We're being called to more chemical yards and gas-cylinder fires, and I don't want people walking in first. You know we build our own field kit, so let's build this too: a remote-controlled tracked firefighting robot with an arm, a gripper and cameras. It goes in, looks round, pulls a cylinder or debris clear and works the extinguishing unit we already own. That unit has two 24 V valves at 0.5 A each. Our radio licence is near 450 MHz. We need 20 a year. Aim for €40,000 each in parts and labour, with next to nothing spent on tooling.

It has to pass an 800 mm doorway and turn round in a 1.4 m corridor with the arm folded. It also has to get over a 200 mm step and climb a 25 degree slope. 0.5 m/s is fast enough. Our van ramps take 250 kg. The arm must lift 30 kg within 0.8 m of the centre of its base, and 10 kg at 1.3 m. I want four hours of mixed work on a charge, from -20 to 50 °C, in rain and hose spray, so IP65. It works beside the fire, not in it.

If the radio link drops or someone hits the stop, it must stand still and keep holding whatever it has lifted. Our own mechanics look after these, so a worn track or a dead arm drive has to be changeable in the depot with hand tools.

The designer's answer:

I size everything for 280 kg: the 250 kg ramp limit plus 30 kg in the gripper. On 25 degrees that needs 280 × 9.81 × sin 25° = 1,161 N of pull. The arm sees 30 kg at full stretch, because an operator will try it.

**A track that is short in the corridor and long on the step**

The doorway and the corridor want a short machine, the step wants a long one. A fixed track 1.3 m long sweeps a circle of about 1.48 m, too much for the corridor. Separate flipper tracks would solve that, but they add two belts and a drive through each pivot. I use one track a side and hang its rear end on a lever. Raised, the tracks are 966 mm long; lowered, about 1.3 m.

Lowering the lever at a fixed radius would leave about 270 mm of slack. A roller on a fixed cam therefore pushes the end wheel out as the lever comes down. The slideway gives it 165 mm of travel. Two die springs a side set the tension: 2 × 34 N/mm × 20 mm = 1,360 N. They give way by another 18 mm when a stone gets in.

Lifting the laden tail takes about 280 × 9.81 × 276/988 = 767 N at the wheel, if the weight is centred over the ground contact. The wheel is then 642 mm behind the pivot, so that is 493 N·m. The lever drive gives 450 rated and 800 peak, which suits a short lift. One 40 mm cross shaft turns both levers. Each lever's locking assembly holds 920 N·m, so one lever can take the whole peak.

Each track has a 500 W motor with a 50:1 gearbox. The slope asks 1,161 × 0.105 / 2 = 61 N·m a side, against 70 rated and 160 peak. At 60 rpm, 13 teeth at 50.8 mm pitch give 0.66 m/s.

**Lifting 30 kg without falling over**

The arm has a 600 mm link, a 510 mm forearm and 340 mm from wrist to grip. With the shoulder 30 mm ahead of the turret's axis, it reaches 1,480 mm. At the shoulder the load alone makes 30 × 9.81 × 1.45 = 427 N·m, and I estimate 200 more for the arm itself. A gearbox on the joint would have to carry all of that, and it is dear. Hydraulics would bring a pump and oil to a fire. I use a ball-screw actuator on a lever of at least 70 mm: 8.6 kN × 0.070 = 602 N·m. With the arm reaching forward, a 600 N gas spring takes at least 42 N·m off it. The same actuator on 43 mm or more gives the elbow 360 N·m, against the 314 that I estimate it needs. One design made twice helps the price.

The actuator's 20 mm anchor stud is 42CrMo4. At the 11.5 kN peak it bends at 11,500 × 10.7 / 785 = 157 MPa, against a yield of about 750 when quenched and tempered. The two beams are 25 mm 6061 plate, pocketed to a 5 mm web. The actuator pulls only the right one, so a cross block let 6 mm into each beam shares the load.

The wrist needs 180 degrees of pitch, too much for a simple strut, so it gets a strain wave gearmotor of 120 N·m. The load asks 30 × 9.81 × 0.34 = 100 N·m, and the hand about 10 more. Roll has 25 N·m, enough for 30 kg held 85 mm off the axis.

One worm closes both fingers and is meant to hold without power. At peak each presses with 70 / 0.134 = 520 N. On rubber at a friction of 0.5 that carries 520 N, against the load's 294 N. The load needs 0.28; whether wet steel gives that is to be tested. A finger that touches first takes the whole 140 N·m, so each worm wheel, key and pin must carry that. It puts 140 / 0.030 = 4,670 N on the wheel's teeth; the strength of all three is still to be worked out.

The turret stands 140 mm ahead of the hull's datum and the batteries 296 mm behind it, as a counterweight. Lithium cells would be lighter, but they cost more and would leave me adding ballast. In the cold both kinds need heating. Two 12 V, 55 Ah lead-acid batteries hold 1,320 Wh; four hours at 250 W average use 1,000.

**Twenty a year, so no moulds**

The hull is 5052 aluminium sheet, laser-cut, folded and TIG-welded. That asks for flat pieces, few bends, and bearing seats bored after welding. The bogies and the turret's base and cheeks are S355 plate, because steel axles and bosses are welded into them. Beams and housings are machined from 6061. The levers are 7075, hard-anodised because the slider runs inside them. The arm's electronics box, the cable hoods and the wrist cover are sintered PA12, sealed by paint. Motors, tracks, bearings, ball screws and the slewing bearing are bought.

**Keeping water out and power in**

Deck covers squeeze a 3 mm sponge gasket down to 2 mm spacers. Shafts leave the hull through lip seals, and the hull and the electronics boxes breathe through membrane vents. Battery gas leaves by hoses through the tail. A slip ring feeds the turret, so no loom twists there. The arm's loom loops outside in sleeves at the joints and parts at a plug inside the forearm. A mast lifts the 450 MHz aerial clear of the hull. Two nose sockets work the extinguishing unit's valves.

The stop button and a watchdog, which trips 0.5 s after the link is lost, open the same contactor. The brakes lose their own supply at the same moment, so they close.

Assembly starts with the welded hull, then drives and electronics, then levers, wheels and tracks, then the batteries. The turret plate is built on the bench with its bearing and drive and lowered in. The covers, the aerial and the turret's base follow. Then the arm is pinned on, and the camera head goes on last. To change a track, raise the levers, loosen the end wheel's nut, slacken the draw screw, and take off the side guard and the drum.

**Against the brief**

- 800 mm doorway: met, 717 mm over the guard screws with the turret and camera straight ahead.
- 1.4 m corridor: met, 1.26 m circle with levers up and arm folded.
- 200 mm step: to be tested. Nose first, its edge is 63 mm above the sprocket's centre, so the cleats must climb its face; the grip needed has to be worked out first. Tail first, with the levers partly lowered, the tracks meet it as a ramp.
- 25 degree slope: 61 of 70 N·m a side; track friction has to fit in the rest, to be tested.
- 0.5 m/s: met, 0.66.
- 250 kg: the budget is 200 kg and my piece-by-piece estimate is nearer 220; to be weighed.
- 30 kg at 0.8 m, 10 kg at 1.3 m: the shoulder manages both, with at most 30 × 9.81 × 0.77 + 200 = 427 of 602 N·m, and the elbow with 314 of 360. The wrist's 110 of 120 rests on a guess, so the hand has to be weighed. For stability I estimate 30 kg to 0.9 m and 16 kg at full reach, with a margin of 1.5; to be tested. The drives can lift more than the hull can balance, so the computer limits the arm.
- Four hours: to be tested at room temperature, because the 250 W is an estimate and a four-hour discharge yields less than the rated 1,320 Wh. Missed at -20 °C, where lead-acid loses around half its capacity. The batteries need insulation and a heating mat fed from the van until the robot goes in; a cold run must show whether that gives four hours. Still to be worked out are the mat's power and feed, and how to insulate the batteries from the bare floor that they stand on.
- -20 to 50 °C otherwise, and IP65: to be tested. How near the fire its tracks, looms and plastic covers can stand isn't worked out yet.
- Stop and hold: missed for the grip. Every other driven joint that carries the robot or its payload has a brake. The grip's worm locks only above a friction of about 0.08, so creep under vibration is to be tested. The grip motor needs a spring brake too, with more room in the gripper housing, and the roll slip ring a seventh way for it. Still to be worked out are the housing, as two of the worm carrier's screws stand only 13 mm ahead of the motor, and two more pins on the wrist board.
- Valves: met, two 24 V outputs at 0.5 A.
- Flammable gas in chemical yards: missed. The brushed motors and the contactor can spark, and nothing is explosion-protected. Please tell me which gas zones it must enter, as that decides the motors and enclosures. Until those are changed, it must stay out of flammable gas.
- Pulling a cylinder or debris clear: not shown. I need your cylinders' sizes and weights to check the jaws' opening and the drag on the arm.
- Radio: the aerial covers 400 to 470 MHz; whether the licensed channel is wide enough for video is to be tested. The operator's console isn't in the model yet and has to be designed.
- Depot repair: to be tested for the tracks, because the drum's welded axle stays in place and leaves little slack; if the track won't pass, that axle must be bolted on instead. Met for the shoulder actuator, though its plug has to be taken apart, and the silicone cut out of its gland, to draw the leads through. Met for the elbow actuator too. With its tail pin in two blind holes the right beam would have to come off, and its cross block is bedded in retaining compound. So the pin draws out through the right beam, by a screw in its tapped end, once a circlip is out. That is done with the link level and the forearm held in a sling, bent as the dead drive left it: the pin's middle is then 40 mm below the shoulder actuator's, so it passes the motor with 40 - 10 - 20 = 10 mm to spare. Only then can the forearm be swung straight out and propped. The pin at the rod's end now draws out above the beams, and the actuator lifts out between them. Its leads come out as the shoulder's do, and out of the arm's clamps and sleeve as well. To be tested for the wrist, grip and turret drives, where some shafts are pressed or bonded in.
- €40,000: not costed; quotes and labour hours have to be added up before release. Lead-acid batteries, the shared actuator, cut plate and the absence of moulds serve it.

Two more limits. On a 25 degree slope, swinging 16 kg at full reach asks about 183 N·m of a turret drive rated 150, with 300 peak, so only short swings. Downhill it could tip first, as the 1.5 margin is for level ground. At full reach that margin takes 16 × 1.374 × 1.5 = 33 kg·m, which is 220 kg standing 150 mm behind the front wheels' contact. I estimate the centre of mass 300 mm up, so 25 degrees bring it 300 × tan 25° = 140 mm forward, and leave next to nothing for a load. So the computer works out the 1.5 margin afresh about the tracks' lower edge, from its tilt sensor, the arm's pose and the load, and counts an empty gripper as 5 kg. At the limit it stops arm and tracks, and allows only moves that ease it. At full reach, 10 degrees downhill leave 220 × (0.150 - 0.3 × tan 10°) / (1.5 × 1.45) = 10 kg, and at 18 degrees even the empty gripper has to come in. Weights and heights are estimates, so this is to be tested on a ramp.

The camera can meet the gas spring when panned far round with the link up. So while the link stands more than 30 degrees above level, the computer keeps the pan within 20 degrees of straight ahead, where the sun shield has 90 - 51 - 25 = 14 mm to spare. The link waits at 30 degrees until the pan has come in.

The model that follows has no grip brake and no battery heating yet. I won't release it without both, nor before the tilt and pan limits are in the computer.

design.py (build123d, millimetres) builds the pieces and their assembly, and ends with product, the parts list, where each made piece names the folder of its shop programs. Its other words: bodies: what moves as one, the first standing still; joins: how the copies of a body hold; joints: a tree, each at 0 in the pose drawn; stops: copies that meet at the end of a range; loops: pins that close a linkage; couples: gears, screws, belts and cables; followers: pushed along until they touch; springs: their two ends; order: each copy with the way it comes from, and how far; show: about six seconds of the product at work; bends: pressed aside as the other moves; yearly: how many are made in a year; spec: the ratings, loads, sizes and flows of such a product; drives: what moves each axis; tools: tool points with their payload; harnesses: wires and cables with their ends, holds and runs, cut to length. Part 1 of 6:

FILE: design.py
"""Tracked firefighting robot with arm. x is forward, y to its left, z up."""

from functools import cache
from math import acos, asin, atan2, cos, degrees, dist, hypot, pi, radians, sin, sqrt, tan

from build123d import *


# ---------------------------------------------------------------- sizes
# Hull
HULL_Y, SIDE_T, TUB_T, TUB_R = 195, 6, 4, 6
INNER_Y = HULL_Y - SIDE_T
TAIL_X, NOSE_X, FLOOR_Z, RIM_Z, NOSE_Z, NOSE_SLOPE = -440, 470, 90, 316, 209, 30
SLOPE_LENGTH = (RIM_Z - NOSE_Z) / sin(radians(NOSE_SLOPE))
KNEE_X, KNEE_R = NOSE_X - SLOPE_LENGTH * cos(radians(NOSE_SLOPE)), 12
FRAME_T, GASKET_T, COVER_T = 6, 2, 3
GASKET_FREE, LIMITER = 3, (6.4, 10, GASKET_T)  # the sponge is squeezed by a third, down to a spacer round each screw
SEAL_RIM, SEAL_STOP = 6, 7.5  # a sintered box's sealing face, and the boss that is its spacer
DECK_Z = RIM_Z + FRAME_T + GASKET_T
WINDOW_Y, RIM_SCREW_Y = 172, 183
DECK_WINDOWS = [(-420, -170), (-150, 10), (30, 258)]
NOSE_WINDOW = (-160, -24, 26, WINDOW_Y)
SEAMS = (-160, 20)  # a bulkhead stands under each
BULKHEAD_T, BULKHEAD_RIM, GEAR_RELIEF = 6, 22, (122, 8)  # the relief, from that y and so deep, lets the lever gear out of mesh
TURRET_PLATE_END, NOSE_COVER_LENGTH = 286, 206
SEAM_SCREWS = [(x, y) for x in (SEAMS[0] - 9, SEAMS[0] + 9, SEAMS[1] - 9) for y in (-65, 65)]
MAST_NOOK, WINDOW_NOOK = (-374, 134), (-354, 124)  # the mast stands in the fixed frame, and the battery cover goes round it
REAR_SCREWS = ([(x, s * RIM_SCREW_Y) for x in (-362, -274, -185) for s in (-1, 1)] + [(-430, y) for y in (-122, 0, 122)]
               + [(MAST_NOOK[0] + 10, WINDOW_NOOK[1] + 12)] + SEAM_SCREWS[:2])
MID_SCREWS = [(x, s * RIM_SCREW_Y) for x in (-135, -70, -5) for s in (-1, 1)] + SEAM_SCREWS[2:]
TURRET_SCREWS = [(38 + 44 * k, s * RIM_SCREW_Y) for k in range(6) for s in (-1, 1)]
NOSE_SCREWS = [(x, y) for x in (-12, -92, -172) for y in (15, RIM_SCREW_Y)] + [(x, 102) for x in (-12, -172)]
SOCKET_X, SOCKET_YS, GUARD_X, GUARD_YS = -126, (55, 103, 151), -153, (62, 144)
BADGE_AT, MAST_AT, LAMP_X, LAMP_HOLES = (-305, 35), (-402, 158), 272, [(0, -18), (0, 18)]
STOP_AT = (-106, -42)  # as far back as leaves a finger's 25 mm between its head and the turret at any angle
MAST_TOP, AERIAL_SIDE, AERIAL_HIGH, AERIAL_WALL = 938, 150, 60, 3
MAST_CAP, AERIAL_BASE = (4, 16), (30, 26, 30)  # flange and spigot; the insulator's diameter and height, and its neck
NOSE_VENT_AT = (0, 190)
MAST_FOOT, MAST_BRACKET_Z, VENT_AT = 190, 200, (0, 296)

# Floor of the hull
TRAY_Z, TRAY_T, BATTERY_TRAY_T = FLOOR_Z + TUB_T, 6, 10
BATTERY, BATTERY_X, BATTERY_YS, BATTERY_STUDS = (228, 138, 198), -296, (-101, 53), [(-85, 0), (85, 0)]
BATTERY_SCREWS = [(BATTERY_X + x, sum(BATTERY_YS) / 2) for x in (-45, 45)]
BATTERY_BRIDGE, BATTERY_CLAMP_T, BATTERY_ROD = (237, 50, 12), 5, (170, 15)  # length, height and thickness; the rod's length, and how far it is screwed in
BATTERY_PORT, HOSE_LIFT, ELBOW_REACH, OUTLET_REACH = 45, 7, 14, 17
GAS_OUTLETS = [(y + s * BATTERY_PORT, TRAY_Z + BATTERY[2] + HOSE_LIFT) for y, s in zip(BATTERY_YS, (-1, 1))]
CONTROLLER_AT, CONTACTOR_AT, FUSE_AT, COMPUTER_AT, RADIO_AT, BREAKER_AT = (112, -92), (-50, -128), (-125, -114), (-80, 0), (85, 24), (230, -62)
FEET = {"Traction controller": (CONTROLLER_AT, 64, 0), "Contactor": (CONTACTOR_AT, 35, 0), "Fuse holder": (FUSE_AT, 0, 36),
        "Control computer": (COMPUTER_AT, 60, 0), "Radio modem": (RADIO_AT, 46, 0), "Turret breaker": (BREAKER_AT, 0, 21)}
POWER_BOARD, DRIVE_BOARD, WRIST_BOARD, BOARD_T, BOARD_LIFT = (80, 150), (96, 68), (120, 50), 1.6, 6
POWER_BOARD_AT, HULL_BOARD_AT = (390, 0), (205, 45)
STUDS = {"Traction controller": (30, [(x, y) for x in (-40, 40) for y in (-45, -15, 15, 45)]),
         "Contactor": (46, [(-15, 0), (15, 0)]), "Fuse holder": (34, [(0, -18), (0, 18)]), "Turret breaker": (25, [(-10, 0), (10, 0)])}
TIE_MOUNTS_AT = [(300, -19), (200, -19), (25, -19), (-60, 75), (-95, -62)]

# Running gear
TRACK_Y, TRACK_W, BELT_T, CLEAT_H, CLEATS = 293, 110, 8, 12, 54
TREAD = BELT_T + CLEAT_H
SPROCKET_AT, SPROCKET_R, SPROCKET_TEETH, SPROCKET_T = (372, 137), 101, 13, 12
WHEEL_R, ROLLER_R, DRUM_R, TYRE_T, TYRE_W, ROLLER_HALF = 81, 52, 42, 8, 24, 48
FRONT_WHEEL_AT, REAR_WHEEL_AT, DRUM_AT = (246, WHEEL_R + TREAD), (-305, WHEEL_R + TREAD), (112, 360)
ROLLERS_AT = [(x, ROLLER_R + TREAD) for x in (100, -10, -120)]
WHEEL_HUB, BOGIE_T = 38, 10
BOGIE_EARS = [(REAR_WHEEL_AT[0], 146), (-122, 146), (68, 146), (FRONT_WHEEL_AT[0], 170)]  # the wheels' loads prise the plate about these
BOGIE_SCREWS = [(x, 113) for x in (-278, -250, -190, -122, -65, 68)] + [(x, 110) for x in (190, 219)] + BOGIE_EARS
BRACKET_SCREWS = [(DRUM_AT[0] + x, z) for x in (-20, 20) for z in (268, 296)]
GUARD_Y, GUARD_T = 350, 4
GUARD_PILLARS = [(146, 146), (160, 188)]  # under the upper run, also with the levers down
DRIVE_SCREWS = [(x, z) for x in (-32, 32) for z in (-32, 32)]
SPROCKET_CIRCLE = 60

# Track levers
PIVOT_AT, LEVER_R, LEVER_ANGLE, LEVER_RANGE = (-100, 240), 524, 125, (-25, 70)
CRANK_Y, CRANK_W, CRANK_FLOOR, CRANK_TO, CHANNEL, CHANNEL_FROM = 219, 94, 2.5, 452, (74, 20), 50
CRANK_COVER_FROM, CRANK_COVER_T, CRANK_CAP_T, CRANK_SLOT, SLOT_SEAL = 38, 3, 3, 24, (34, 1)
CRANK_WALL_Y = (CRANK_W + CHANNEL[0]) / 4
CRANK_SCREWS, CRANK_CAP_SCREWS = [(46 + 43 * k, s * CRANK_WALL_Y) for k in range(10) for s in (-1, 1)], [(s * CRANK_WALL_Y, 0) for s in (-1, 1)]
CRANK_CLAMP, CRANK_CLAMP_Z, THRUST_WASHER = (39.97, 65, 20), -15, (40.5, 73, 1.5)
HUB_BOSS = (72, HULL_Y + THRUST_WASHER[2] + 0.1 - CRANK_Y)  # the levers float 0.1 each way, and their outer faces stay 6 from the tracks
FOLLOWER, FOLLOWER_FROM, FOLLOWER_HEAD, FOLLOWER_STEM = (CHANNEL[0] - 0.2, CHANNEL[1] - 0.2), 80, 110, (195, 6)
# Two die springs a side press with 1360 N as fitted, and with 2580 N when the raised wheel has given way by 18, which frees 33 of track.
SPRING_YS, SPRING, SPRING_TRAVEL, GUIDE_LENGTH = (-15, 15), (10.4, 19.4, 107), 18, 100
SLIDER_FROM, SPRING_SEAT, FORK_W = FOLLOWER_HEAD + SPRING_TRAVEL, FOLLOWER_HEAD + SPRING[2], 50.4
SLIDER, SLIDER_NECK, SLIDER_TO, IDLER_THREAD, TAKE_UP = (72, 18), (305.5, 50), 556, 11, 8  # the axle is set 8 either way, for a track 15 longer or shorter
SLIDE_PAD, PAD_XS, PAD_Y, PAD_POCKET = (-16, 16, -4, 4, 3, 3.5), (146, 288), (SLIDER[0] + FORK_W) / 4, 2.1
CAM_ROLLER_R, CAM_ROLLER_AT, CAM_T, CAM_CIRCLE, CAM_ANCHOR, FOLLOWER_TRAVEL = 11, 96, 10, 90, (-150, -35), (-24, 141)
ROLLER_STUD, ROLLER_NECK, SHAFT_SPIGOT = (11, 19), (14, 1.2), 60  # the stud's plain and whole length
LEVER_MODULE, LEVER_TEETH, LEVER_PINION_ANGLE = 3, (48, 17), -42
LEVER_GEAR_Y, LEVER_FLANGE_Y, GEAR_PIN_Y, MOTOR_FEET_R, MOTOR_DOWELS, SADDLE_DOWEL = 105, 111, 117, 45, (41, 72), (10, 30)

# Turret
TURRET_X, TURRET_ANGLE, TURRET_PLATE_T, SLEW_HIGH, BASE_T = 140, 50, 12, 21, 10
SLEW_Z = DECK_Z + TURRET_PLATE_T
BASE_Z = SLEW_Z + SLEW_HIGH
BASE_TOP = BASE_Z + BASE_T
SLEW_OUTER_CIRCLE, SLEW_INNER_CIRCLE = 200, 110
SLEW_MODULE, SLEW_TEETH, SLEW_PINION_ANGLE, SLEW_FLANGE_Z, SLEW_PILLAR = 2, (80, 20), 120, 265, 45
STOP_POST, STOP_R, STOP_ANGLE = (8.5, 16, 15), 121, 20  # a post under the turret meets one on the deck 2 degrees past each end of its range
DOWEL, DOWEL_SLOT, SLIP_RING_D, DRIVE_GROMMET = (6, 16), 7.5, 42, (15.6, 25, BASE_T)
CHEEK_Y, CHEEK_T, SHOULDER_AT, BASE_REAR = 65, 10, (30, 425), -130
ANCHOR_AT, ANCHOR_SPIGOT = (-68, 505), (30, 5)  # set back, so that the actuator keeps a lever of 70 with the link 20 degrees past upright
ARM_BOX, ARM_BOX_HIGH, ARM_BOX_FEET, ARM_BOX_WALL, ARM_LID_T, ARM_BOARD_AT, STANDOFF = (-102, 12, -157, -79), 96, 2, 3, 4, (-45, -118), 12
ARM_BOX_SCREWS, ARM_LID_SCREWS = [(x, y) for x in (-109, 19) for y in (-140, -92)], [(-76, 8), (-14, 8), (6, 90), (-64, 90), (-96, 76)]
CHEEK_PORT, SUPPLY_GROMMET, ARM_BOX_VENT = (-45, 425), (11, 18, ARM_BOX_WALL), (-118, 55)
VIDEO_AT, POST_AT, POST_TOP, PAN_AT = (-42, 124), (-100, 108), 470, (-85, 205)
SHIELD_SCREWS, VIDEO_HOLES, SLIP_RING_HOLES = [(104, -18), (104, 18)], [(14, -37), (14, 37)], [(-27, 0), (27, 0)]

# Arm
LINK_LENGTH, LINK_ANGLE, FORE_LENGTH, ELBOW_ANGLE, WRIST_ANGLE = 600, 52, 510, 69, -127
BEAM_Y, BEAM_T, ROD_Y, ROD_AT, TAIL_AT = 38, 25, 101, (540, 44), (72, 30)
PIN_D, EYE_BUSH, STUD_SPIGOT, STUD_FLATS = 20, (20.06, 23.03, 20), (24, 5), 41  # of all the actuators' pins and studs
CLAMP_XS, CLAMP_ZS, BLOCK_XS, BLOCK_ZS = (195, 295, 400), (-6, -32), (488, 522), (-7, -26)
BLOCK_SEAT, BLOCK_PLAY, BLOCK_CHAMFER = 6, 0.05, 0.5  # how far the cross block is let into each beam, its play on each side, and its lead-in
CABLE_Z, CLAMP_NOTCH, BEAM_ENTRY = sum(CLAMP_ZS) / 2, 9, (135, -30)
FORE, FORE_FROM, FORE_TO, ELBOW_PLATE_T, ELBOW_LEVER, ELBOW_LEVER_ANGLE = (50, 70, 3), 60, 397, 8, 105, 67
TONGUE_LENGTH, TONGUE_SCREWS = 64, [(x, z) for x in (345, 383) for z in (-26, 26)]
HOOD_XS, HOOD_FRONT, HOOD_PORT, HOOD_SCREWS = (345, 185), 28, (0, 15), [(-33, -11), (-33, 11)]  # on the right side, and on the left
PLUG_X, PLUG_T, PLUG_ZS, ELBOW_PIN_CIRCLE = 67, 12, (-18, 18), 32
PITCH_HEAD, PITCH_FLOOR, PITCH_ROOT, PITCH_CAP = (39, 12), 10, -66, (42, 8, 30)  # the head's half width and corner, its thickness, and where it starts on the neck
PITCH_GEARBOX, PITCH_MOTOR, PITCH_OUTPUT, PITCH_SEAL, SERVO_SEAL = (96, 62), (35, 170), (50, 12), (35, 42, 4), (35, 42, 4)
PITCH_NECK, PITCH_BACK, PITCH_BORE = -PITCH_GEARBOX[0] / 2 - 2, PITCH_GEARBOX[1] / 2 + PITCH_FLOOR, PITCH_MOTOR[0] + 1
WRIST_Y, ROLL_BOX, ROLL_NOSE, ROLL_CIRCLE, ROLL_FLANGE = 75, (-104, 40, 41, 35), 36, 51, (34, 27)  # the flange's half width, and its screws'
ROLL_GEARBOX, ROLL_MOTOR, ROLL_MOTOR_CIRCLE = (62, 36), (32, 132), 52
ROLL_FROM = ROLL_BOX[1] + 10
WRIST_LID_SCREWS = [(x, y) for x in (ROLL_BOX[0] + 5.5, ROLL_BOX[1] - 5.5) for y in (5.5 - ROLL_BOX[2], ROLL_BOX[2] - 5.5)]
WRIST_COVER_HIGH, WRIST_FRONT, WRIST_BOARD_X = 50, 60, -29
MOTOR_CIRCLE, PITCH_MOTOR_CIRCLE, PITCH_CIRCLE, SPINDLE_CIRCLE = 35, 76, 38, 34
HAND_FROM, HAND_HALF, FINGER_AT, FINGER_TIP, GRIP_X, FINGER_T = ROLL_FROM + ROLL_NOSE + 24, 21, (206, 41), 375, 340, 4
HAND_FRONT, HAND_SCREWS = 250, [(x, s * y) for x, y in ((123, 29), (158, 48), (242, 25)) for s in (-1, 1)]
JAW_SCREWS, JAW_HEEL, JAW_NOTCH, JAW_HOOK = [(268, 29), (296, 28), (359, 19)], (272, 13), (346, 21), (370, 0.2)
KEEL, KEEL_DEPTH, GRIP_MOTOR_DROP = (HAND_FROM, 194, 19), 47, 30.5  # the gripper housing's belly, for the grip motor
FINGER_PIN_D, FINGER_HUB, FINGER_KEY, FINGER_GROOVE = 20, (44, 14), (8, 7, 28), (17.6, 16.6, 18.6)
FINGER_SEAT, FINGER_KEYWAY = 30, (11, 18.3)  # the wheel's seat on the pin, and the keyway's floors in pin and wheel, to DIN 6885
WORM_MODULE, WORM_D, WORM_TEETH, WORM_TURNS, WORM_PRESSURE_ANGLE = 2, 22, 30, 6, 25
CARRIER, CARRIER_WINDOW, CARRIER_PILOT, WORM_BEARING = (37, 18, 16.8), (25, 11), 4, (12, 28, 8)  # half sizes, about the fingers' axes
CARRIER_SCREWS, CARRIER_DOWEL = [(x, y) for x in (-4, 18) for y in (-13.5, 13.5)], (7, 13)
GRIP_MOTOR_SCREWS, GRIP_SHAFT = [(y, z) for y in (-14.7, 14.7) for z in (-13.2, 13.2)], (8, 27, 2)  # diameter, length and key
GRIP_MOTOR_FACE, WORM_X, FINGER_JOURNAL = FINGER_AT[0] - CARRIER[0], FINGER_AT[0] - pi * WORM_MODULE / 4, 25

# Screw actuators, along z from the tail eye
EYE_W, EYE_NECK, EYE_SHANK, GEARBOX_SPLIT, GEARBOX_END, MOTOR_OFFSET = 21, 24, 22, 68, 108, 40
TUBE_FROM, TUBE_TO, PUSH_LENGTH, NUT_LENGTH, SCREW_END, SCREW_LEAD, GUIDE_BUSH_LENGTH = 92, 370, 274, 40, 346, 4, 22
MOTOR_FACE, MOTOR_LENGTH, BREATHER_AT = 78, 190, (0, 86.5)
EYE_IN, STUD_END = ROD_Y - EYE_W / 2, ROD_Y + EYE_W / 2 + 0.3
EYE_PIN_Z, GUIDE_RING = EYE_NECK + EYE_SHANK / 2, (25.05, 29.8, 5)
GEARBOX_SCREWS = [(x, y) for x in (-19, 59) for y in (-19, 19)]

# Camera head
PAN_ANGLE, TILT_ANGLE, ARM_PLATE_T, SERVO_GAP = 8, 20, 8, 8
PAN_BOX, TILT_BOX = (62, 70), (146, 36)  # reach beyond the servo's axis, depth
SERVO_SCREWS = [(x, y) for x in (-18, 18) for y in (-18, 18)]
BOX_JOINT_SCREWS = [(x, z) for x in (-20, 20) for z in (20, 48)]
CAMERA, CAMERA_DROP = (220, 76, 64), 8
OUTPUT_CIRCLE, ZOOM_SCREWS, HEAD_LAMP_SCREWS = 24, [(40, 0), (80, 0)], [(8, 0), (36, 0)]
CAMERA_SCREWS, BEZEL_SCREWS = [(x, y) for x in (-104, 104) for y in (-32, 32)], [(y, z) for y in (-28, 28) for z in (-16, 16)]

# Plates and pads: x from, x to, y from, y to, thickness, corner radius
TYPE_PLATE, SOCKET_PLATE, JAW_PAD, HOOK_PAD = (-27, 27, -37, 37, 1, 2), (-27, 27, -52, 52, 1, 2), (3, 71, -20, 20, 3, 2), (3, 28, -20, 20, 3, 2)
WRIST_PLATE = (-80, -28, -31, 31, 1, 2)
SOCKET_PLATE_HOLES = [(-8, 38)] + [(x, y) for x in (5, 18) for y in (38, -14, -41)]
# Tubes: outside diameter, wall, length
MAST, CAMERA_POST = (35, 3, MAST_TOP - MAST_FOOT), (40, 3, POST_TOP - BASE_TOP)
OUTER_TUBE, PUSH_TUBE = (35, 2.5, TUBE_TO - TUBE_FROM), (25, 3.5, PUSH_LENGTH)
WHEEL_TYRE, ROLLER_TYRE = (2 * WHEEL_R, TYRE_T, TYRE_W), (2 * ROLLER_R, TYRE_T, TYRE_W)
# Washers and spacers: bore, outside diameter, length
LARGE_END_WASHER, END_WASHER, ROD_WASHER, PILLAR = (8.5, 44, 3), (8.5, 30, 3), (8.5, 28, 3), (8.5, 16)
DRIVE_SPACER, WHEEL_SPACER = (30.2, 36, 33), (20.2, 26, 2 * (ROLLER_HALF - WHEEL_HUB))
TAIL_SPACER, LEVER_SPACER = (20.2, 27, BEAM_Y - EYE_W / 2 - 0.2), (20.2, 27, (FORE[0] - EYE_W) / 2 - 0.2)
# Bushes: bore, outside diameter, length, flange's diameter and thickness
SHAFT_BUSH, SHOULDER_BUSH, ELBOW_BUSH = (40.05, 46, 22), (25.04, 32, BEAM_T, 40, 1.8), (20.04, 26, 20, 34, 4.8)
FINGER_BUSH = (FINGER_PIN_D + 0.02, FINGER_JOURNAL, 4, 38, 2.9)
# Pins: diameter, length, head; or length, and the circlips' distance from the middle
SHOULDER_PIN, ELBOW_PIN = (25, 2 * (CHEEK_Y + CHEEK_T) - 0.2, 34), (20, 2 * (BEAM_Y + BEAM_T) - 0.2, 44, ELBOW_PIN_CIRCLE)  # short, so that their screws clamp the forks
TAIL_PIN, LEVER_PIN = (2 * BEAM_Y + 27,), (74, FORE[0] / 2 + ELBOW_PLATE_T)
TAIL_CLIP, TAIL_CLIP_AT = (21, 16.4, 1), BEAM_Y + 14  # groove's diameter, bore and thickness; the groove's distance from the arm's middle
SLEW_SPIGOT = (84.02, 3.5)  # diameter and height, a light press fit in the inner ring
# Pinions: module, teeth, width, bore, key; backlash in modules, a keyway's depth in key widths
LEVER_PINION_SIZE, SLEW_PINION_SIZE, ACTUATOR_GEAR = (LEVER_MODULE, LEVER_TEETH[1], 30, 25, 8), (SLEW_MODULE, SLEW_TEETH[1], 24, 14, 5), (1.25, 32, 12, 12, 4)
# The lever and the slew pinion each lie between two bearings: their bore and outside, and the collar that they stop on
LEVER_BEARING, SLEW_BEARING, PINION_BEARING_W, PINION_COLLAR, MOTOR_PILOT = (40, 62, 43), (25, 47, 30), 12, 2, 4
K5, K7 = 0.01, 0.01  # how tight a journal is in its bearing, and a bearing in its seat
PIN_M6, GEAR_PIN_HOLE, EYE_PIN_HOLE = 0.01, 11.99, 5.99  # a hardened cross pin's oversize, and the undersize holes that keep it from walking out
LEVER_GEAR_FACE, SLEW_GEAR_FACE, WORM_FACE, BACKLASH, KEYWAY_DEPTH = (25, 53), (-52, -32), 20, 0.07, 0.45
SPINDLE_KEYWAY, FINGER_HEX, FINGER_HEX_CORNERS = (4, 7.8), 16, 18.4

# ---------------------------------------------------------------- features
PITCH = {3: 0.5, 4: 0.7, 5: 0.8, 6: 1, 8: 1.25, 10: 1.5, 12: 1.5, 16: 1.5, 20: 1.5, 22: 1.5}
CLEAR = {3: 3.4, 4: 4.5, 5: 5.5, 6: 6.6, 8: 9, 10: 11}
X, Y, Z, SIDES = Vector(1, 0, 0), Vector(0, 1, 0), Vector(0, 0, 1), (-1, 1)  # sides: right, left
CUT = Mode.SUBTRACT
# Sockets of bought units: plug, mouth, the way out, the row of pins
PLUGS = {**{f"Micro-Fit 2x{pins}": (3 * pins + 1.3, 7.3, 6) for pins in (2, 3, 4, 8)}, "Mini-Fit 2x4": (18.4, 10, 9), "SMA": (8.4, 0, 4), "M12 12": (9, 0, 9),
         **{f"JST XH {pins}": (2.5 * pins + 2.7, 6.1, 5) for pins in (4, 6)}}
UNIT_SOCKETS = {
    "Traction controller": [("Micro-Fit 2x3", (14, -45, 30), Z, Y), ("Micro-Fit 2x3", (14, 20, 30), Z, Y), ("Mini-Fit 2x4", (-8, 45, 30), Z, Y), ("Micro-Fit 2x2", (-10, -15, 30), Z, Y)],
    "Control computer": [("Micro-Fit 2x8", (53, -22, 14), X, Y), ("Micro-Fit 2x3", (53, 14, 16), X, Y)],
    "Radio modem": [("Micro-Fit 2x3", (-39, 14, 16), -X, Y), ("SMA", (-39, 28, 16), -X, Y)], "Aerial base": [("SMA", (0, 0, -AERIAL_BASE[2]), -Z, Y)],
    "Video encoder": [("M12 12", (-28, 26, z), -X, Y) for z in (20, 50)],
    "Pitch gearmotor": [("Micro-Fit 2x4", (-PITCH_MOTOR[1], 0, 0), -X, Z)], "Camera servo": [("JST XH 4", (0, 30, 14), Y, X)], "Zoom camera": [("JST XH 6", (22, -8, 0), -X, Y)],
}


def polar(r, angle, about=(0, 0)):
    return about[0] + r * cos(radians(angle)), about[1] + r * sin(radians(angle))


def circle_of(d, count, start=0, about=(0, 0)):
    return [polar(d / 2, start + 360 * k / count, about) for k in range(count)]


def motor_feet(angle=0, about=(0, 0)):
    return [polar(MOTOR_FEET_R, angle + a, about) for a in (-90, 0, 90)]


def motor_dowels(angle=0, about=(0, 0)):
    return [polar(MOTOR_DOWELS[0], angle + s * MOTOR_DOWELS[1], about) for s in SIDES]


def corners(size, inset=4):
    return [(a * (size[0] / 2 - inset), b * (size[1] / 2 - inset)) for a in SIDES for b in SIDES]


def moved(points, by):
    return [(x + by[0], y + by[1]) for x, y in points]


def level(z):
    """Sketch plane with points (x, y); its normal is +Z."""
    return Plane.XY.offset(z)


def flank(y):
    """Sketch plane with points (x, z); its normal is -Y."""
    return Plane.XZ.offset(-y)


def across(x):
    """Sketch plane with points (y, z); its normal is +X."""
    return Plane.YZ.offset(x)


def outline(points, plane=Plane.XY):
    """A polygon; a third number rounds that corner."""
    with BuildSketch() as sketch:
        with BuildLine():
            Polyline([p[:2] for p in points], close=True)
        make_face()
        for x, y, r in (p for p in points if len(p) > 2 and p[2]):
            fillet(sketch.vertices().sort_by_distance((x, y, 0))[0], r)
    face = sketch.face()
    return plane * (face if face.normal_at().Z > 0 else -face)


def oblong(x0, x1, y0, y1, r=0, plane=Plane.XY):
    return outline([(x0, y0, r), (x1, y0, r), (x1, y1, r), (x0, y1, r)], plane)


def wrapped(circles, plane=Plane.XY):
    """The outline of a band drawn anticlockwise round circles (x, y, r); a negative r is passed on its other side."""
    headings = [heading(a, b) for a, b in zip(circles, circles[1:] + circles[:1])]
    edges = []
    for k, (x, y, r) in enumerate(circles):
        before, after, following = headings[k - 1], headings[k], circles[(k + 1) % len(circles)]
        turn = wrap(r, before, after) * (1 if r > 0 else -1)
        edges.append(Edge.make_three_point_arc(*(polar(r, before - 90 + turn * f, (x, y)) for f in (0, 0.5, 1))))
        edges.append(Edge.make_line(polar(r, after - 90, (x, y)), polar(following[2], after - 90, following)))
    return plane * Face(Wire(edges))


def heading(a, b):
    return degrees(atan2(b[1] - a[1], b[0] - a[0]) - asin((b[2] - a[2]) / dist(a[:2], b[:2])))


def wrap(r, before, after):
    return (after - before) % 360 if r > 0 else (before - after) % 360


def turned(points, mode=Mode.ADD):
    """Revolves a half section (r, z) about Z."""
    revolve(outline(points, Plane.XZ), Axis.Z, mode=mode)


def boss(plane, points, d, depth, mode=Mode.ADD):
    """Round bosses that stand on the plane; a negative depth goes the other way."""
    with BuildSketch(plane) as sketch:
        with Locations(*points):
            Circle(d / 2)
    extrude(sketch.sketch, depth, dir=plane.z_dir, mode=mode)


def drill(plane, points, d, depth):
    """Holes from the plane, against its normal; a negative depth goes with it."""
    boss(plane, points, d, -depth, CUT)


def dowel_holes(plane, points, depth):
    """The first dowel's hole locates the piece; the second dowel only clocks it, so its hole is a slot towards the first"""
    (x0, y0), (x1, y1) = points
    drill(plane, points[:1], DOWEL[0], depth)
    with BuildSketch(plane) as sketch:
        with Locations((x1, y1)):
            SlotOverall(DOWEL_SLOT, DOWEL[0], rotation=degrees(atan2(y1 - y0, x1 - x0)))
    extrude(sketch.sketch, -depth, dir=plane.z_dir, mode=CUT)


def blind(plane, points, d, depth):
    """Drilled holes that end in the drill's point."""
    way = -1 if depth > 0 else 1
    hole = Solid.revolve(outline([(0, 0), (d / 2, 0), (d / 2, -depth), (0, way * 0.3 * d - depth)], Plane.XZ), 360, Axis.Z)
    add([plane * Pos(x, y) * hole for x, y in points], mode=CUT)


def box_section(width, high, wall, plane, length, inside=0):
    """Box section; extruded, it has square corners inside, and rolled, round ones."""
    extrude(oblong(-width / 2, width / 2, -high / 2, high / 2, wall + inside, plane), length, dir=plane.z_dir)
    extrude(oblong(wall - width / 2, width / 2 - wall, wall - high / 2, high / 2 - wall, inside, plane), length, dir=plane.z_dir, mode=CUT)


def tap(plane, points, size, depth):
    """Blind tapped holes, with the core drilled three pitches deeper."""
    way, core = (-1 if depth > 0 else 1), (size - PITCH[size]) / 2
    depth, full = abs(depth), abs(depth) + 3 * PITCH[size]
    section = [(0, 0), (size / 2, 0), (size / 2, depth), (core, depth), (core, full), (0, full + core * tan(radians(20)))]
    hole = Solid.revolve(outline([(r, way * z) for r, z in section], Plane.XZ), 360, Axis.Z)
    add([plane * Pos(x, y) * hole for x, y in points], mode=CUT)


def lead_in(plane, points, d, size=0.5, way=-1):
    """A 45 degree chamfer at the mouth of a bore."""
    cone = Solid.revolve(outline([(0, 0), (d / 2 + size, 0), (d / 2 - 1, way * (size + 1)), (0, way * (size + 1))], Plane.XZ), 360, Axis.Z)
    add([plane * Pos(x, y) * cone for x, y in points], mode=CUT)


def sealed_opening(side, screws, plane=Plane.XY):
    """What a box's sealing face leaves open; side gives the box's outline, set in by so much."""
    return plane * (side(SEAL_RIM) - [Pos(x, y) * Face(Wire.make_circle(SEAL_STOP)) for x, y in screws])


def block(x0, x1, y0, y1, z0, z1, r=0, mode=Mode.ADD):
    extrude(oblong(x0, x1, y0, y1, r, level(z0)), z1 - z0, mode=mode)


def sockets(name):
    for by, at, out, row in UNIT_SOCKETS.get(name, ()):
        (width, high, depth), mouth = PLUGS[by], Plane(at, x_dir=row, z_dir=out)
        if high:
            extrude(oblong(-width / 2, width / 2, -high / 2, high / 2, 0, mouth), -depth, dir=out, mode=CUT)
        else:
            drill(mouth, [(0, 0)], width, depth)


def keyway(width, reach, z0, z1, mode=CUT):
    block(0, reach, -width / 2, width / 2, z0, z1, mode=mode)


def keyseat(width, floor, z0, z1):
    with BuildSketch(across(floor)) as sketch:
        with Locations((0, (z0 + z1) / 2)):
            SlotOverall(z1 - z0, width, rotation=90)
    extrude(sketch.sketch, 20, mode=CUT)


def folded(points, t, radius, plane):
    """Section of a bent sheet: points run along its inside face, with the metal on their right."""
    ways = [degrees(atan2(b[1] - a[1], b[0] - a[0])) for a, b in zip(points, points[1:])]
    inside, outside = [], []
    for k, p in enumerate(points):
        before, after = ways[max(k - 1, 0)], ways[min(k, len(ways) - 1)]
        turn = (after - before) % 360
        inside.append((*p, radius if turn else 0))
        outside.append((*polar(t / cos(radians(turn / 2)), before + turn / 2 - 90, p), radius + t if turn else 0))
    return outline(inside + outside[::-1], plane)


def gear_face(module, teeth, plane=Plane.XY, addendum=1, pressure_angle=20):
    """Involute teeth, one of them on +X."""
    pitch, pressure = module * teeth / 2, radians(pressure_angle)
    base, tip, root = pitch * cos(pressure), pitch + addendum * module, pitch - 1.25 * module
    start = max(base, root + 0.3 * module)

    def half(r):
        roll = acos(min(base / r, 1))
        return degrees((pi / 2 - BACKLASH) * module / (2 * pitch) + tan(pressure) - pressure - tan(roll) + roll)

    edges, radii, foot = [], (start, (start + tip) / 2, tip), half(start) + degrees((0.2 if teeth >= 20 else 0.1) * module / root)
    for k in range(teeth):
        a, step = 360 * k / teeth, 360 / teeth
        edges += [Edge.make_line(polar(root, a - foot), polar(start, a - half(start))),
                  Edge.make_three_point_arc(*(polar(r, a - half(r)) for r in radii)),
                  Edge.make_three_point_arc(*(polar(tip, a + f * half(tip)) for f in (-1, 0, 1))),
                  Edge.make_three_point_arc(*(polar(r, a + half(r)) for r in radii[::-1])),
                  Edge.make_line(polar(start, a + half(start)), polar(root, a + foot)),
                  Edge.make_line(polar(root, a + foot), polar(root, a + step - foot))]
    return plane * Face(Wire(edges))


def hexagon(flats, plane, turn=0):
    return outline(circle_of(flats / cos(radians(30)), 6, turn), plane)


# ---------------------------------------------------------------- standard parts
@cache
def make_cap_screw(size, length):
    head, key = {3: (5.5, 2.5), 4: (7, 3), 5: (8.5, 4), 6: (10, 5), 8: (13, 6), 10: (16, 8)}[size]
    with BuildPart() as part:
        turned([(0, -length), (size / 2, -length), (size / 2, 0), (head / 2, 0), (head / 2, 0.9 * size), (head / 2 - 0.1 * size, size), (0, size)])
        extrude(hexagon(key, level(size)), -size / 2, mode=CUT)
    return part.part


@cache
def make_button_screw(size, length):
    head, key = {3: (5.7, 2), 4: (7.6, 2.5), 5: (9.5, 3), 6: (10.5, 4), 8: (14, 5), 10: (17.5, 6)}[size]
    high = 0.55 * size
    with BuildPart() as part:
        turned([(0, -length), (size / 2, -length), (size / 2, 0), (head / 2, 0), (head / 2, 0.15 * high), (0.42 * head, 0.55 * high), (0.65 * key, high), (0, high)])
        extrude(hexagon(key, level(high)), -0.6 * high, mode=CUT)
    return part.part


@cache
def make_countersunk_screw(size, length):
    head = 1.12 * size
    with BuildPart() as part:
        turned([(0, -length), (size / 2, -length), (size / 2, size / 2 - head), (head, 0), (0, 0)])
        extrude(hexagon(2 * size / 3, level(0)), -0.4 * size, mode=CUT)
    return part.part


@cache
def make_set_screw(size, length):
    with BuildPart() as part:
        boss(level(0), [(0, 0)], size, -length)
        extrude(hexagon(size / 2, level(0)), -size / 3, mode=CUT)
    return part.part


@cache
def make_o_ring(bore, cord):
    with BuildPart() as part:
        Torus((bore + cord) / 2, cord / 2)
    return part.part


@cache
def make_circlip(groove, outside, t):
    """DIN 471, seated in its groove."""
    with BuildPart() as part:
        boss(level(0), [(-0.4, 0)], outside - 0.8, t)
        block(0, outside / 2 + 1, -5, 5, 0, t, 1)
        drill(level(0), [(0, 0)], groove, -t)
        block(0, outside, -1, 1, 0, t, mode=CUT)
    return part.part


@cache
def make_bore_circlip(groove, inside, t):
    """DIN 472, seated in its groove."""
    with BuildPart() as part:
        boss(level(0), [(0, 0)], groove, t)
        drill(level(0), [(0, 0)], inside, -t)
        block(0, groove, -2, 2, 0, t, mode=CUT)
    return part.part


@cache
def make_gland(size, bore):
    """With its seal tightened to that bore."""
    with BuildPart() as part:
        flats, high = {12: (15, 22), 16: (19, 25)}[size]
        cap = 0.56 * flats
        turned([(0, -8), (size / 2, -8), (size / 2, 1), (0.4 * flats, 3), (0.4 * flats, 5.5), (cap, 5.5), (cap, high - 5), (0.4 * flats, high), (0, high)])
        extrude(hexagon(flats, level(0)), 3.5)
        drill(level(high), [(0, 0)], bore, high + 8)
    return part.part


@cache
def make_tie_mount():
    with BuildPart() as part:
        block(-9.5, 9.5, -9.5, 9.5, 0, 1.5, 2)
        block(-5, 5, -3, 3, 1.5, 5)
        block(-3, 3, -3, 3, 1.5, 3.5, mode=CUT)
    return part.part


@cache
def make_nut(size, flats, high):
    with BuildPart() as part:
        extrude(hexagon(flats, level(0)), high)
        drill(level(0), [(0, 0)], size, -high)
    return part.part


@cache
def make_lock_nut(size, flats, high, insert):
    with BuildPart() as part:
        extrude(hexagon(flats, level(0)), high)
        boss(level(high), [(0, 0)], 0.9 * flats, insert)
        drill(level(0), [(0, 0)], size, -high - insert)
    return part.part


@cache
def make_insert(size, d, length):
    with BuildPart() as part:
        turned([(size / 2, -length), (d / 2, -length), (d / 2, 0), (size / 2, 0)])
    return part.part


@cache
def make_box_gasket(side, *screws):
    with BuildPart() as part:
        extrude(side(0), GASKET_FREE)
        extrude(sealed_opening(side, screws), GASKET_FREE, mode=CUT)
        drill(level(0), screws, SEAL_STOP + 0.3, -GASKET_FREE)
    return part.part


@cache
def make_ring(bore, outside, width):
    """Bearing rings, seals, washers and spacers; a die spring is drawn as the tube that it fills"""
    with BuildPart() as part:
        turned([(bore / 2, 0), (outside / 2, 0), (outside / 2, width), (bore / 2, width)])
    return part.part


@cache
def make_rod(d, length):
    with BuildPart() as part:
        boss(level(0), [(0, 0)], d, length)
    return part.part


@cache
def make_key(width, high, length):
    """DIN 6885 A, lying on x = 0 along z."""
    with BuildPart() as part:
        with BuildSketch(across(0)):
            SlotOverall(length, width, rotation=90)
        extrude(amount=high)
    return part.part


@cache
def make_square_ended_key(width, high, length):
    """DIN 6885 B, lying on x = 0 along z."""
    with BuildPart() as part:
        block(0, high, -width / 2, width / 2, -length / 2, length / 2)
    return part.part


@cache
def make_grommet(bore, hole, wall):
    with BuildPart() as part:
        lip = hole / 2 + 1.5
        turned([(bore / 2, -2.5), (lip, -2.5), (lip, 0), (hole / 2, 0), (hole / 2, wall), (lip, wall), (lip, wall + 2.5), (bore / 2, wall + 2.5)])
    return part.part


@cache
def make_flat(x0, x1, y0, y1, t, r):
    """Name plates and pads."""
    with BuildPart() as part:
        block(x0, x1, y0, y1, 0, t, r)
    return part.part


@cache
def make_board(size):
    with BuildPart() as part:
        block(-size[0] / 2, size[0] / 2, -size[1] / 2, size[1] / 2, 0, BOARD_T, 2)
        drill(level(0), corners(size), 3.2, -BOARD_T)
    return part.part


# ---------------------------------------------------------------- hull
SLOPE = Plane(Location((NOSE_X, 0, NOSE_Z), (0, NOSE_SLOPE, 0)))
LEVER_PINION_AT = polar(LEVER_MODULE * sum(LEVER_TEETH) / 2, LEVER_PINION_ANGLE, PIVOT_AT)
LEVER_FEET, LEVER_DOWELS = motor_feet(LEVER_PINION_ANGLE, LEVER_PINION_AT), motor_dowels(LEVER_PINION_ANGLE, LEVER_PINION_AT)
SLEW_PINION_AT = polar(SLEW_MODULE * sum(SLEW_TEETH) / 2, SLEW_PINION_ANGLE, (TURRET_X, 0))
SLEW_FEET = motor_feet(SLEW_PINION_ANGLE, SLEW_PINION_AT)
SLIP_RING_FEET = [(TURRET_X + x, 0) for x in (-100, 100)]
CAM_SCREWS, CAM_HOLES = circle_of(CAM_CIRCLE, 4, 45, PIVOT_AT), circle_of(CAM_CIRCLE, 4, 45) + [CAM_ANCHOR]
SIDE_SCREWS = BOGIE_SCREWS + BRACKET_SCREWS + moved([CAM_ANCHOR], PIVOT_AT)
UNIT_SCREWS = [(at[0] + s * x, at[1] + s * y) for at, x, y in FEET.values() for s in SIDES]
HULL_BOARD_SCREWS = moved(corners(POWER_BOARD), POWER_BOARD_AT) + moved(corners(DRIVE_BOARD), HULL_BOARD_AT)
TUB_FOLD = [(TAIL_X + TUB_T, RIM_Z), (TAIL_X + TUB_T, TRAY_Z), (NOSE_X - TUB_T, TRAY_Z), (NOSE_X - TUB_T, NOSE_Z)], TUB_T, TUB_R
FRAME_FOLD = [(NOSE_X, NOSE_Z), (KNEE_X, RIM_Z), (TAIL_X, RIM_Z)], FRAME_T, KNEE_R
GUARD_FOLD = [(-7, 1.5), (9, 1.5), (9, 22)], 1.5, 1.5
BOTH_NOSE_SCREWS = [(x, s * y) for s in SIDES for x, y in NOSE_SCREWS]


@cache
def make_hull_side(lever_drive):
    with BuildPart() as part:
        bend = TUB_R + TUB_T
        extrude(outline([(TAIL_X, FLOOR_Z, bend), (NOSE_X, FLOOR_Z, bend), (NOSE_X, NOSE_Z), (KNEE_X, RIM_Z, KNEE_R), (TAIL_X, RIM_Z)]), SIDE_T)
        screws = SIDE_SCREWS + GUARD_PILLARS + CAM_SCREWS + moved(DRIVE_SCREWS, SPROCKET_AT)
        drill(level(SIDE_T), screws + (LEVER_FEET if lever_drive else []), CLEAR[8], SIDE_T)
        drill(level(SIDE_T), [SPROCKET_AT], 46, SIDE_T)
        drill(level(SIDE_T), [PIVOT_AT], SHAFT_SPIGOT, SIDE_T)
        if lever_drive:
            drill(level(SIDE_T), LEVER_DOWELS, SADDLE_DOWEL[0], SIDE_T)
    return part.part


@cache
def make_tub():
    with BuildPart() as part:
        extrude(folded(*TUB_FOLD, flank(0)), INNER_Y, both=True)
        drill(across(TAIL_X), [VENT_AT, *GAS_OUTLETS], 12.2, -TUB_T)
        drill(across(NOSE_X), [NOSE_VENT_AT], 12.2, TUB_T)
    return part.part


@cache
def make_vent(d=12, flats=17, high=6, length=11):
    """Lets a sealed housing breathe."""
    with BuildPart() as part:
        extrude(hexagon(flats, level(0)), high)
        boss(level(0), [(0, 0)], d, -length)
    return part.part


@cache
def make_gas_outlet():
    """Takes a battery's hose through the tail, so that its gas never enters the hull."""
    with BuildPart() as part:
        extrude(hexagon(17, level(0)), 6)
        boss(level(0), [(0, 0)], 12, -11)
        boss(level(0), [(0, 0)], 10, -OUTLET_REACH)
        drill(level(6), [(0, 0)], 4, 6 + OUTLET_REACH)
    return part.part


@cache
def make_gas_elbow():
    with BuildPart() as part:
        boss(level(0), [(0, 0)], 6, -6)
        boss(level(0), [(0, 0)], 11, 13)
        boss(across(0), [(0, HOSE_LIFT)], 10, -ELBOW_REACH)
        drill(level(-6), [(0, 0)], 4, -8.5 - HOSE_LIFT)
        drill(across(0), [(0, HOSE_LIFT)], 3.5, ELBOW_REACH)
    return part.part


@cache
def make_mast_bracket():
    """Steadies the mast's foot in the hull's corner."""
    with BuildPart() as part:
        wall, x, y = TAIL_X + TUB_T, MAST_AT[0] + 30, MAST_AT[1] - 24
        extrude(outline([(wall, y), (x, y, 20), (x, INNER_Y), (wall + 7, INNER_Y), (wall, INNER_Y - 7)]), SIDE_T)
        drill(level(0), [MAST_AT], MAST[0] + 0.3, -SIDE_T)
    return part.part


@cache
def make_bulkhead():
    with BuildPart() as part:
        y, z, (start, relief) = INNER_Y - BULKHEAD_RIM, RIM_Z - BULKHEAD_RIM, GEAR_RELIEF
        window = [(-y, TRAY_Z), (-y, z, 10), (start - relief, z, 10), (start, z + relief, 10), (y, z + relief, 10), (y, TRAY_Z)]
        extrude(outline([(-INNER_Y, TRAY_Z), *window, (INNER_Y, TRAY_Z), (INNER_Y, RIM_Z), (-INNER_Y, RIM_Z)]), BULKHEAD_T)
    return part.part


def round_the_mast(x0, x1, y, nook, r, plane=Plane.XY):
    """An oblong without its rear left corner."""
    return outline([(x0, -y, r), (x1, -y, r), (x1, y, r), (nook[0], y, r), (*nook, r), (x0, nook[1], r)], plane)


def deck_windows(z, t):
    extrude(round_the_mast(*DECK_WINDOWS[0], WINDOW_Y, WINDOW_NOOK, 8, level(z)), t, mode=CUT)
    for x0, x1 in DECK_WINDOWS[1:]:
        block(x0, x1, -WINDOW_Y, WINDOW_Y, z, z + t, 8, CUT)
    boss(level(z), SEAM_SCREWS, 18, t)


@cache
def make_top_frame():
    with BuildPart() as part:
        extrude(folded(*FRAME_FOLD, flank(0)), HULL_Y, both=True)
        deck_windows(RIM_Z, FRAME_T)
        drill(level(RIM_Z), [MAST_AT], MAST[0] + 0.3, -FRAME_T)
        x0, x1, y0, y1 = NOSE_WINDOW
        for s in SIDES:
            extrude(oblong(x0, x1, s * y0, s * y1, 8, SLOPE), FRAME_T, mode=CUT)
        drill(level(RIM_Z), REAR_SCREWS + MID_SCREWS, 5, -FRAME_T)
        drill(level(RIM_Z), TURRET_SCREWS, 6, -FRAME_T)
        drill(level(RIM_Z), [(LAMP_X, 0)], 11, -FRAME_T)
        drill(SLOPE, BOTH_NOSE_SCREWS, 5, -FRAME_T)
    return part.part


@cache
def make_deck_gasket():
    with BuildPart() as part:
        extrude(round_the_mast(TAIL_X, TURRET_PLATE_END - 5, HULL_Y, MAST_NOOK, 3), GASKET_FREE)
        deck_windows(0, GASKET_FREE)
        drill(level(0), REAR_SCREWS + MID_SCREWS + TURRET_SCREWS + [(LAMP_X, 0)], LIMITER[1], -GASKET_FREE)
    return part.part


@cache
def make_nose_gasket():
    with BuildPart() as part:
        block(-NOSE_COVER_LENGTH, 0, 1, HULL_Y, 0, GASKET_FREE, 3)
        block(*NOSE_WINDOW, 0, GASKET_FREE, 8, CUT)
        drill(level(0), NOSE_SCREWS, LIMITER[1], -GASKET_FREE)
    return part.part


@cache
def make_nose_cover():
    with BuildPart() as part:
        block(-NOSE_COVER_LENGTH, 0, 1, HULL_Y, 0, COVER_T, 3)
        drill(level(0), NOSE_SCREWS, CLEAR[5], -COVER_T)
        drill(level(0), [(SOCKET_X, y) for y in SOCKET_YS], 16.4, -COVER_T)
        drill(level(0), [(GUARD_X, y) for y in GUARD_YS], 3, -COVER_T)
    return part.part

@cache
def make_socket_guard():
    with BuildPart() as part:
        half = 62
        extrude(folded(*GUARD_FOLD, flank(0)), half, both=True)
        drill(level(0), [(0, s * (GUARD_YS[1] - GUARD_YS[0]) / 2) for s in SIDES], CLEAR[3], -1.5)
    return part.part


@cache
def make_socket():
    """Round panel socket with a square flange and a screw cap, M16 x 1.5."""
    with BuildPart() as part:
        block(-14, 14, -14, 14, 0, 3, 3)
        boss(level(3), [(0, 0)], 17, 6)
        boss(level(9), [(0, 0)], 21, 8)
        boss(level(0), [(0, 0)], 16, -14)
    return part.part


@cache
def make_mid_cover():
    with BuildPart() as part:
        block(SEAMS[0] + 2, SEAMS[1] - 1, -HULL_Y, HULL_Y, 0, COVER_T, 3)
        drill(level(0), MID_SCREWS, CLEAR[5], -COVER_T)
        drill(level(0), [STOP_AT], 22.4, -COVER_T)
    return part.part


@cache
def make_rear_cover():
    with BuildPart() as part:
        extrude(round_the_mast(TAIL_X, SEAMS[0] - 2, HULL_Y, MAST_NOOK, 3), COVER_T)
        drill(level(0), REAR_SCREWS, CLEAR[5], -COVER_T)
    return part.part


@cache
def make_socket_plate():
    with BuildPart() as part:
        *plan, t, r = SOCKET_PLATE
        block(*plan, 0, t, r)
        drill(level(0), SOCKET_PLATE_HOLES, 4, -t)
    return part.part


@cache
def make_badge():
    with BuildPart() as part:
        with BuildSketch():
            Ellipse(28, 44)
        extrude(amount=2)
    return part.part


@cache
def make_stop_button():
    with BuildPart() as part:
        turned([(0, -42), (10, -42), (10, -16), (11, -16), (11, 0), (34, 0), (34, 5), (14, 7), (14, 13), (32, 13), (32, 19, 3), (20, 26, 20), (0, 27)])
    return part.part


@cache
def make_tube(d, wall, length):
    """Camera post and tyres."""
    return make_ring(d - 2 * wall, d, length)


@cache
def make_mast():
    with BuildPart() as part:
        d, wall, length = MAST
        turned([(d / 2 - wall, 0), (d / 2, 0), (d / 2, length), (d / 2 - wall, length)])
        drill(across(d / 2), [(0, length - MAST_CAP[1] / 2)], CLEAR[4], d)
    return part.part


@cache
def make_mast_cap():
    with BuildPart() as part:
        (flange, spigot), r = MAST_CAP, MAST[0] / 2 - MAST[1] - 0.1
        turned([(8.25, -spigot), (r - 0.5, -spigot), (r, 0.5 - spigot), (r, 0), (MAST[0] / 2, 0), (MAST[0] / 2, flange), (8.25, flange)])
        drill(across(r), [(0, -spigot / 2)], 4, 2 * r)
    return part.part


@cache
def make_aerial_base():
    """Its neck takes the coax's braid to the mast, and its insulated stud the core to the strip. Stud, strip and frame
    stand above the mast as a top-loaded quarter wave, 166 mm at 450 MHz."""
    with BuildPart() as part:
        d, high, neck = AERIAL_BASE
        turned([(0, -neck), (8, -neck), (8, 0), (d / 2, 0), (d / 2, high, 2), (4, high), (4, high + 14), (0, high + 14)])
        sockets("Aerial base")
    return part.part


@cache
def make_aerial_frame():
    with BuildPart() as part:
        box_section(AERIAL_SIDE, AERIAL_SIDE, AERIAL_WALL, level(0), AERIAL_HIGH)
    return part.part


@cache
def make_aerial_strip():
    with BuildPart() as part:
        half, wing = AERIAL_SIDE / 2, 26
        extrude(outline([(-half, -half, AERIAL_WALL), (wing - half, -half), (half, half - wing), (half, half, AERIAL_WALL), (half - wing, half), (-half, wing - half)]), 3)
        drill(level(0), [(0, 0)], CLEAR[8], -3)
    return part.part


@cache
def make_driving_camera():
    """Sealed camera with a lamp ring, on a foot."""
    with BuildPart() as part:
        block(-10, 18, -26, 26, 0, 4, 3)
        extrude(outline([(17, -24), (62, -24, 14), (62, 24, 14), (17, 24)], level(-1)), 20)
        drill(across(62), [(0, 9)], 14, 2)
        drill(level(0), LAMP_HOLES, CLEAR[4], -4)
    return part.part


@cache
def make_equipment_plate():
    with BuildPart() as part:
        extrude(outline([(-150, -162, 6), (190, -162, 6), (190, -95, 6), (448, -95, 6), (448, 95, 6), (-150, 95, 6)]), TRAY_T)
        for window in ((52, 118, -4, 52), (180, 230, 25, 65), (368, 412, -55, 55), (-125, -35, -40, 40), (65, 160, -140, -45)):
            block(*window, 0, TRAY_T, 8, CUT)
        drill(level(0), UNIT_SCREWS, 4, -TRAY_T)
        drill(level(0), HULL_BOARD_SCREWS, 3, -TRAY_T)
    return part.part


@cache
def make_battery_tray():
    """Welded to the floor round its outer edge only."""
    with BuildPart() as part:
        x, y = BATTERY[0] / 2 + 0.5, BATTERY[1] / 2 + 0.5
        block(BATTERY_X - x - 10, BATTERY_X + x + 10, BATTERY_YS[0] - y - 10, BATTERY_YS[1] + y + 10, 0, BATTERY_TRAY_T, 6)
        for middle in BATTERY_YS:
            block(BATTERY_X - x, BATTERY_X + x, middle - y, middle + y, 0, BATTERY_TRAY_T, 5, CUT)
    return part.part


@cache
def make_battery_bridge():
    """Stands on edge between the batteries, and takes the rods' pull to the tray's welded ends."""
    with BuildPart() as part:
        (length, high, t), foot = BATTERY_BRIDGE, 14
        half = [(length / 2 - foot - 3, 3, 3), (length / 2 - foot, 0), (length / 2, 0), (length / 2, 20, 5), (length / 2 - 45, high, 10)]
        extrude(outline(half + [(-x, *rest) for x, *rest in half[::-1]]), t)
        tap(flank(high), [(x - BATTERY_X, t / 2) for x, _ in BATTERY_SCREWS], 6, -BATTERY_ROD[1] - 2)
    return part.part


@cache
def make_battery():
    with BuildPart() as part:
        x, y, high = BATTERY[0] / 2, BATTERY[1] / 2, BATTERY[2]
        block(-x, x, -y, y, 0, high, 6)
        boss(level(high), BATTERY_STUDS, 16, 3)
        boss(level(high), BATTERY_STUDS, 6, 13)
        drill(level(high), [(0, BATTERY_PORT)], 6, 8)
    return part.part


@cache
def make_battery_clamp():
    with BuildPart() as part:
        block(-62, 62, -35, 35, 0, BATTERY_CLAMP_T, 6)
        drill(level(0), [(x - BATTERY_X, 0) for x, _ in BATTERY_SCREWS], CLEAR[6], -BATTERY_CLAMP_T)
    return part.part


def unit(name, x, y, high=None):
    """A bought box on a foot with two screw holes, and M6 studs on its top."""
    (_, foot_x, foot_y), (high, studs) = FEET[name], STUDS.get(name, (high, []))
    block(-max(x, foot_x + 6), max(x, foot_x + 6), -max(y, foot_y + 6), max(y, foot_y + 6), 0, 3, 3)
    block(-x, x, -y, y, 3, high, 3)
    drill(level(0), [(s * foot_x, s * foot_y) for s in SIDES], CLEAR[4], -3)
    sockets(name)
    if studs:
        boss(level(high), studs, 13, 3)
        boss(level(high), studs, 6, 13)


@cache
def make_traction_controller():
    with BuildPart() as part:
        unit("Traction controller", 57, 65)
    return part.part


@cache
def make_contactor():
    with BuildPart() as part:
        unit("Contactor", 28, 28)
    return part.part


@cache
def make_fuse_holder():
    with BuildPart() as part:
        unit("Fuse holder", 14, 29)
    return part.part


@cache
def make_breaker():
    with BuildPart() as part:
        unit("Turret breaker", 20, 14)
    return part.part


@cache
def make_computer():
    with BuildPart() as part:
        unit("Control computer", 53, 50, 28)
    return part.part


@cache
def make_radio():
    with BuildPart() as part:
        unit("Radio modem", 39, 35, 30)
    return part.part


# ---------------------------------------------------------------- running gear
def track_wheels(lever, reach, off):
    """The circles that the track wraps, at a distance off from the belt's inner face."""
    wheels = [(*REAR_WHEEL_AT, WHEEL_R + off), (*FRONT_WHEEL_AT, WHEEL_R + off), (*SPROCKET_AT, SPROCKET_R + off),
              (*DRUM_AT, off - TREAD - DRUM_R), (*polar(reach, LEVER_ANGLE + lever, PIVOT_AT), ROLLER_R + off)]
    if wrap(-1, heading(*wheels[2:4]), heading(*wheels[3:5])) > 180:
        del wheels[3]  # with the lever low, the upper run leaves the drum
    if wrap(1, heading(wheels[-1], wheels[0]), heading(*wheels[:2])) > 180:
        del wheels[0]  # and with it pressed down, the lower run leaves the rear wheel
    return wheels
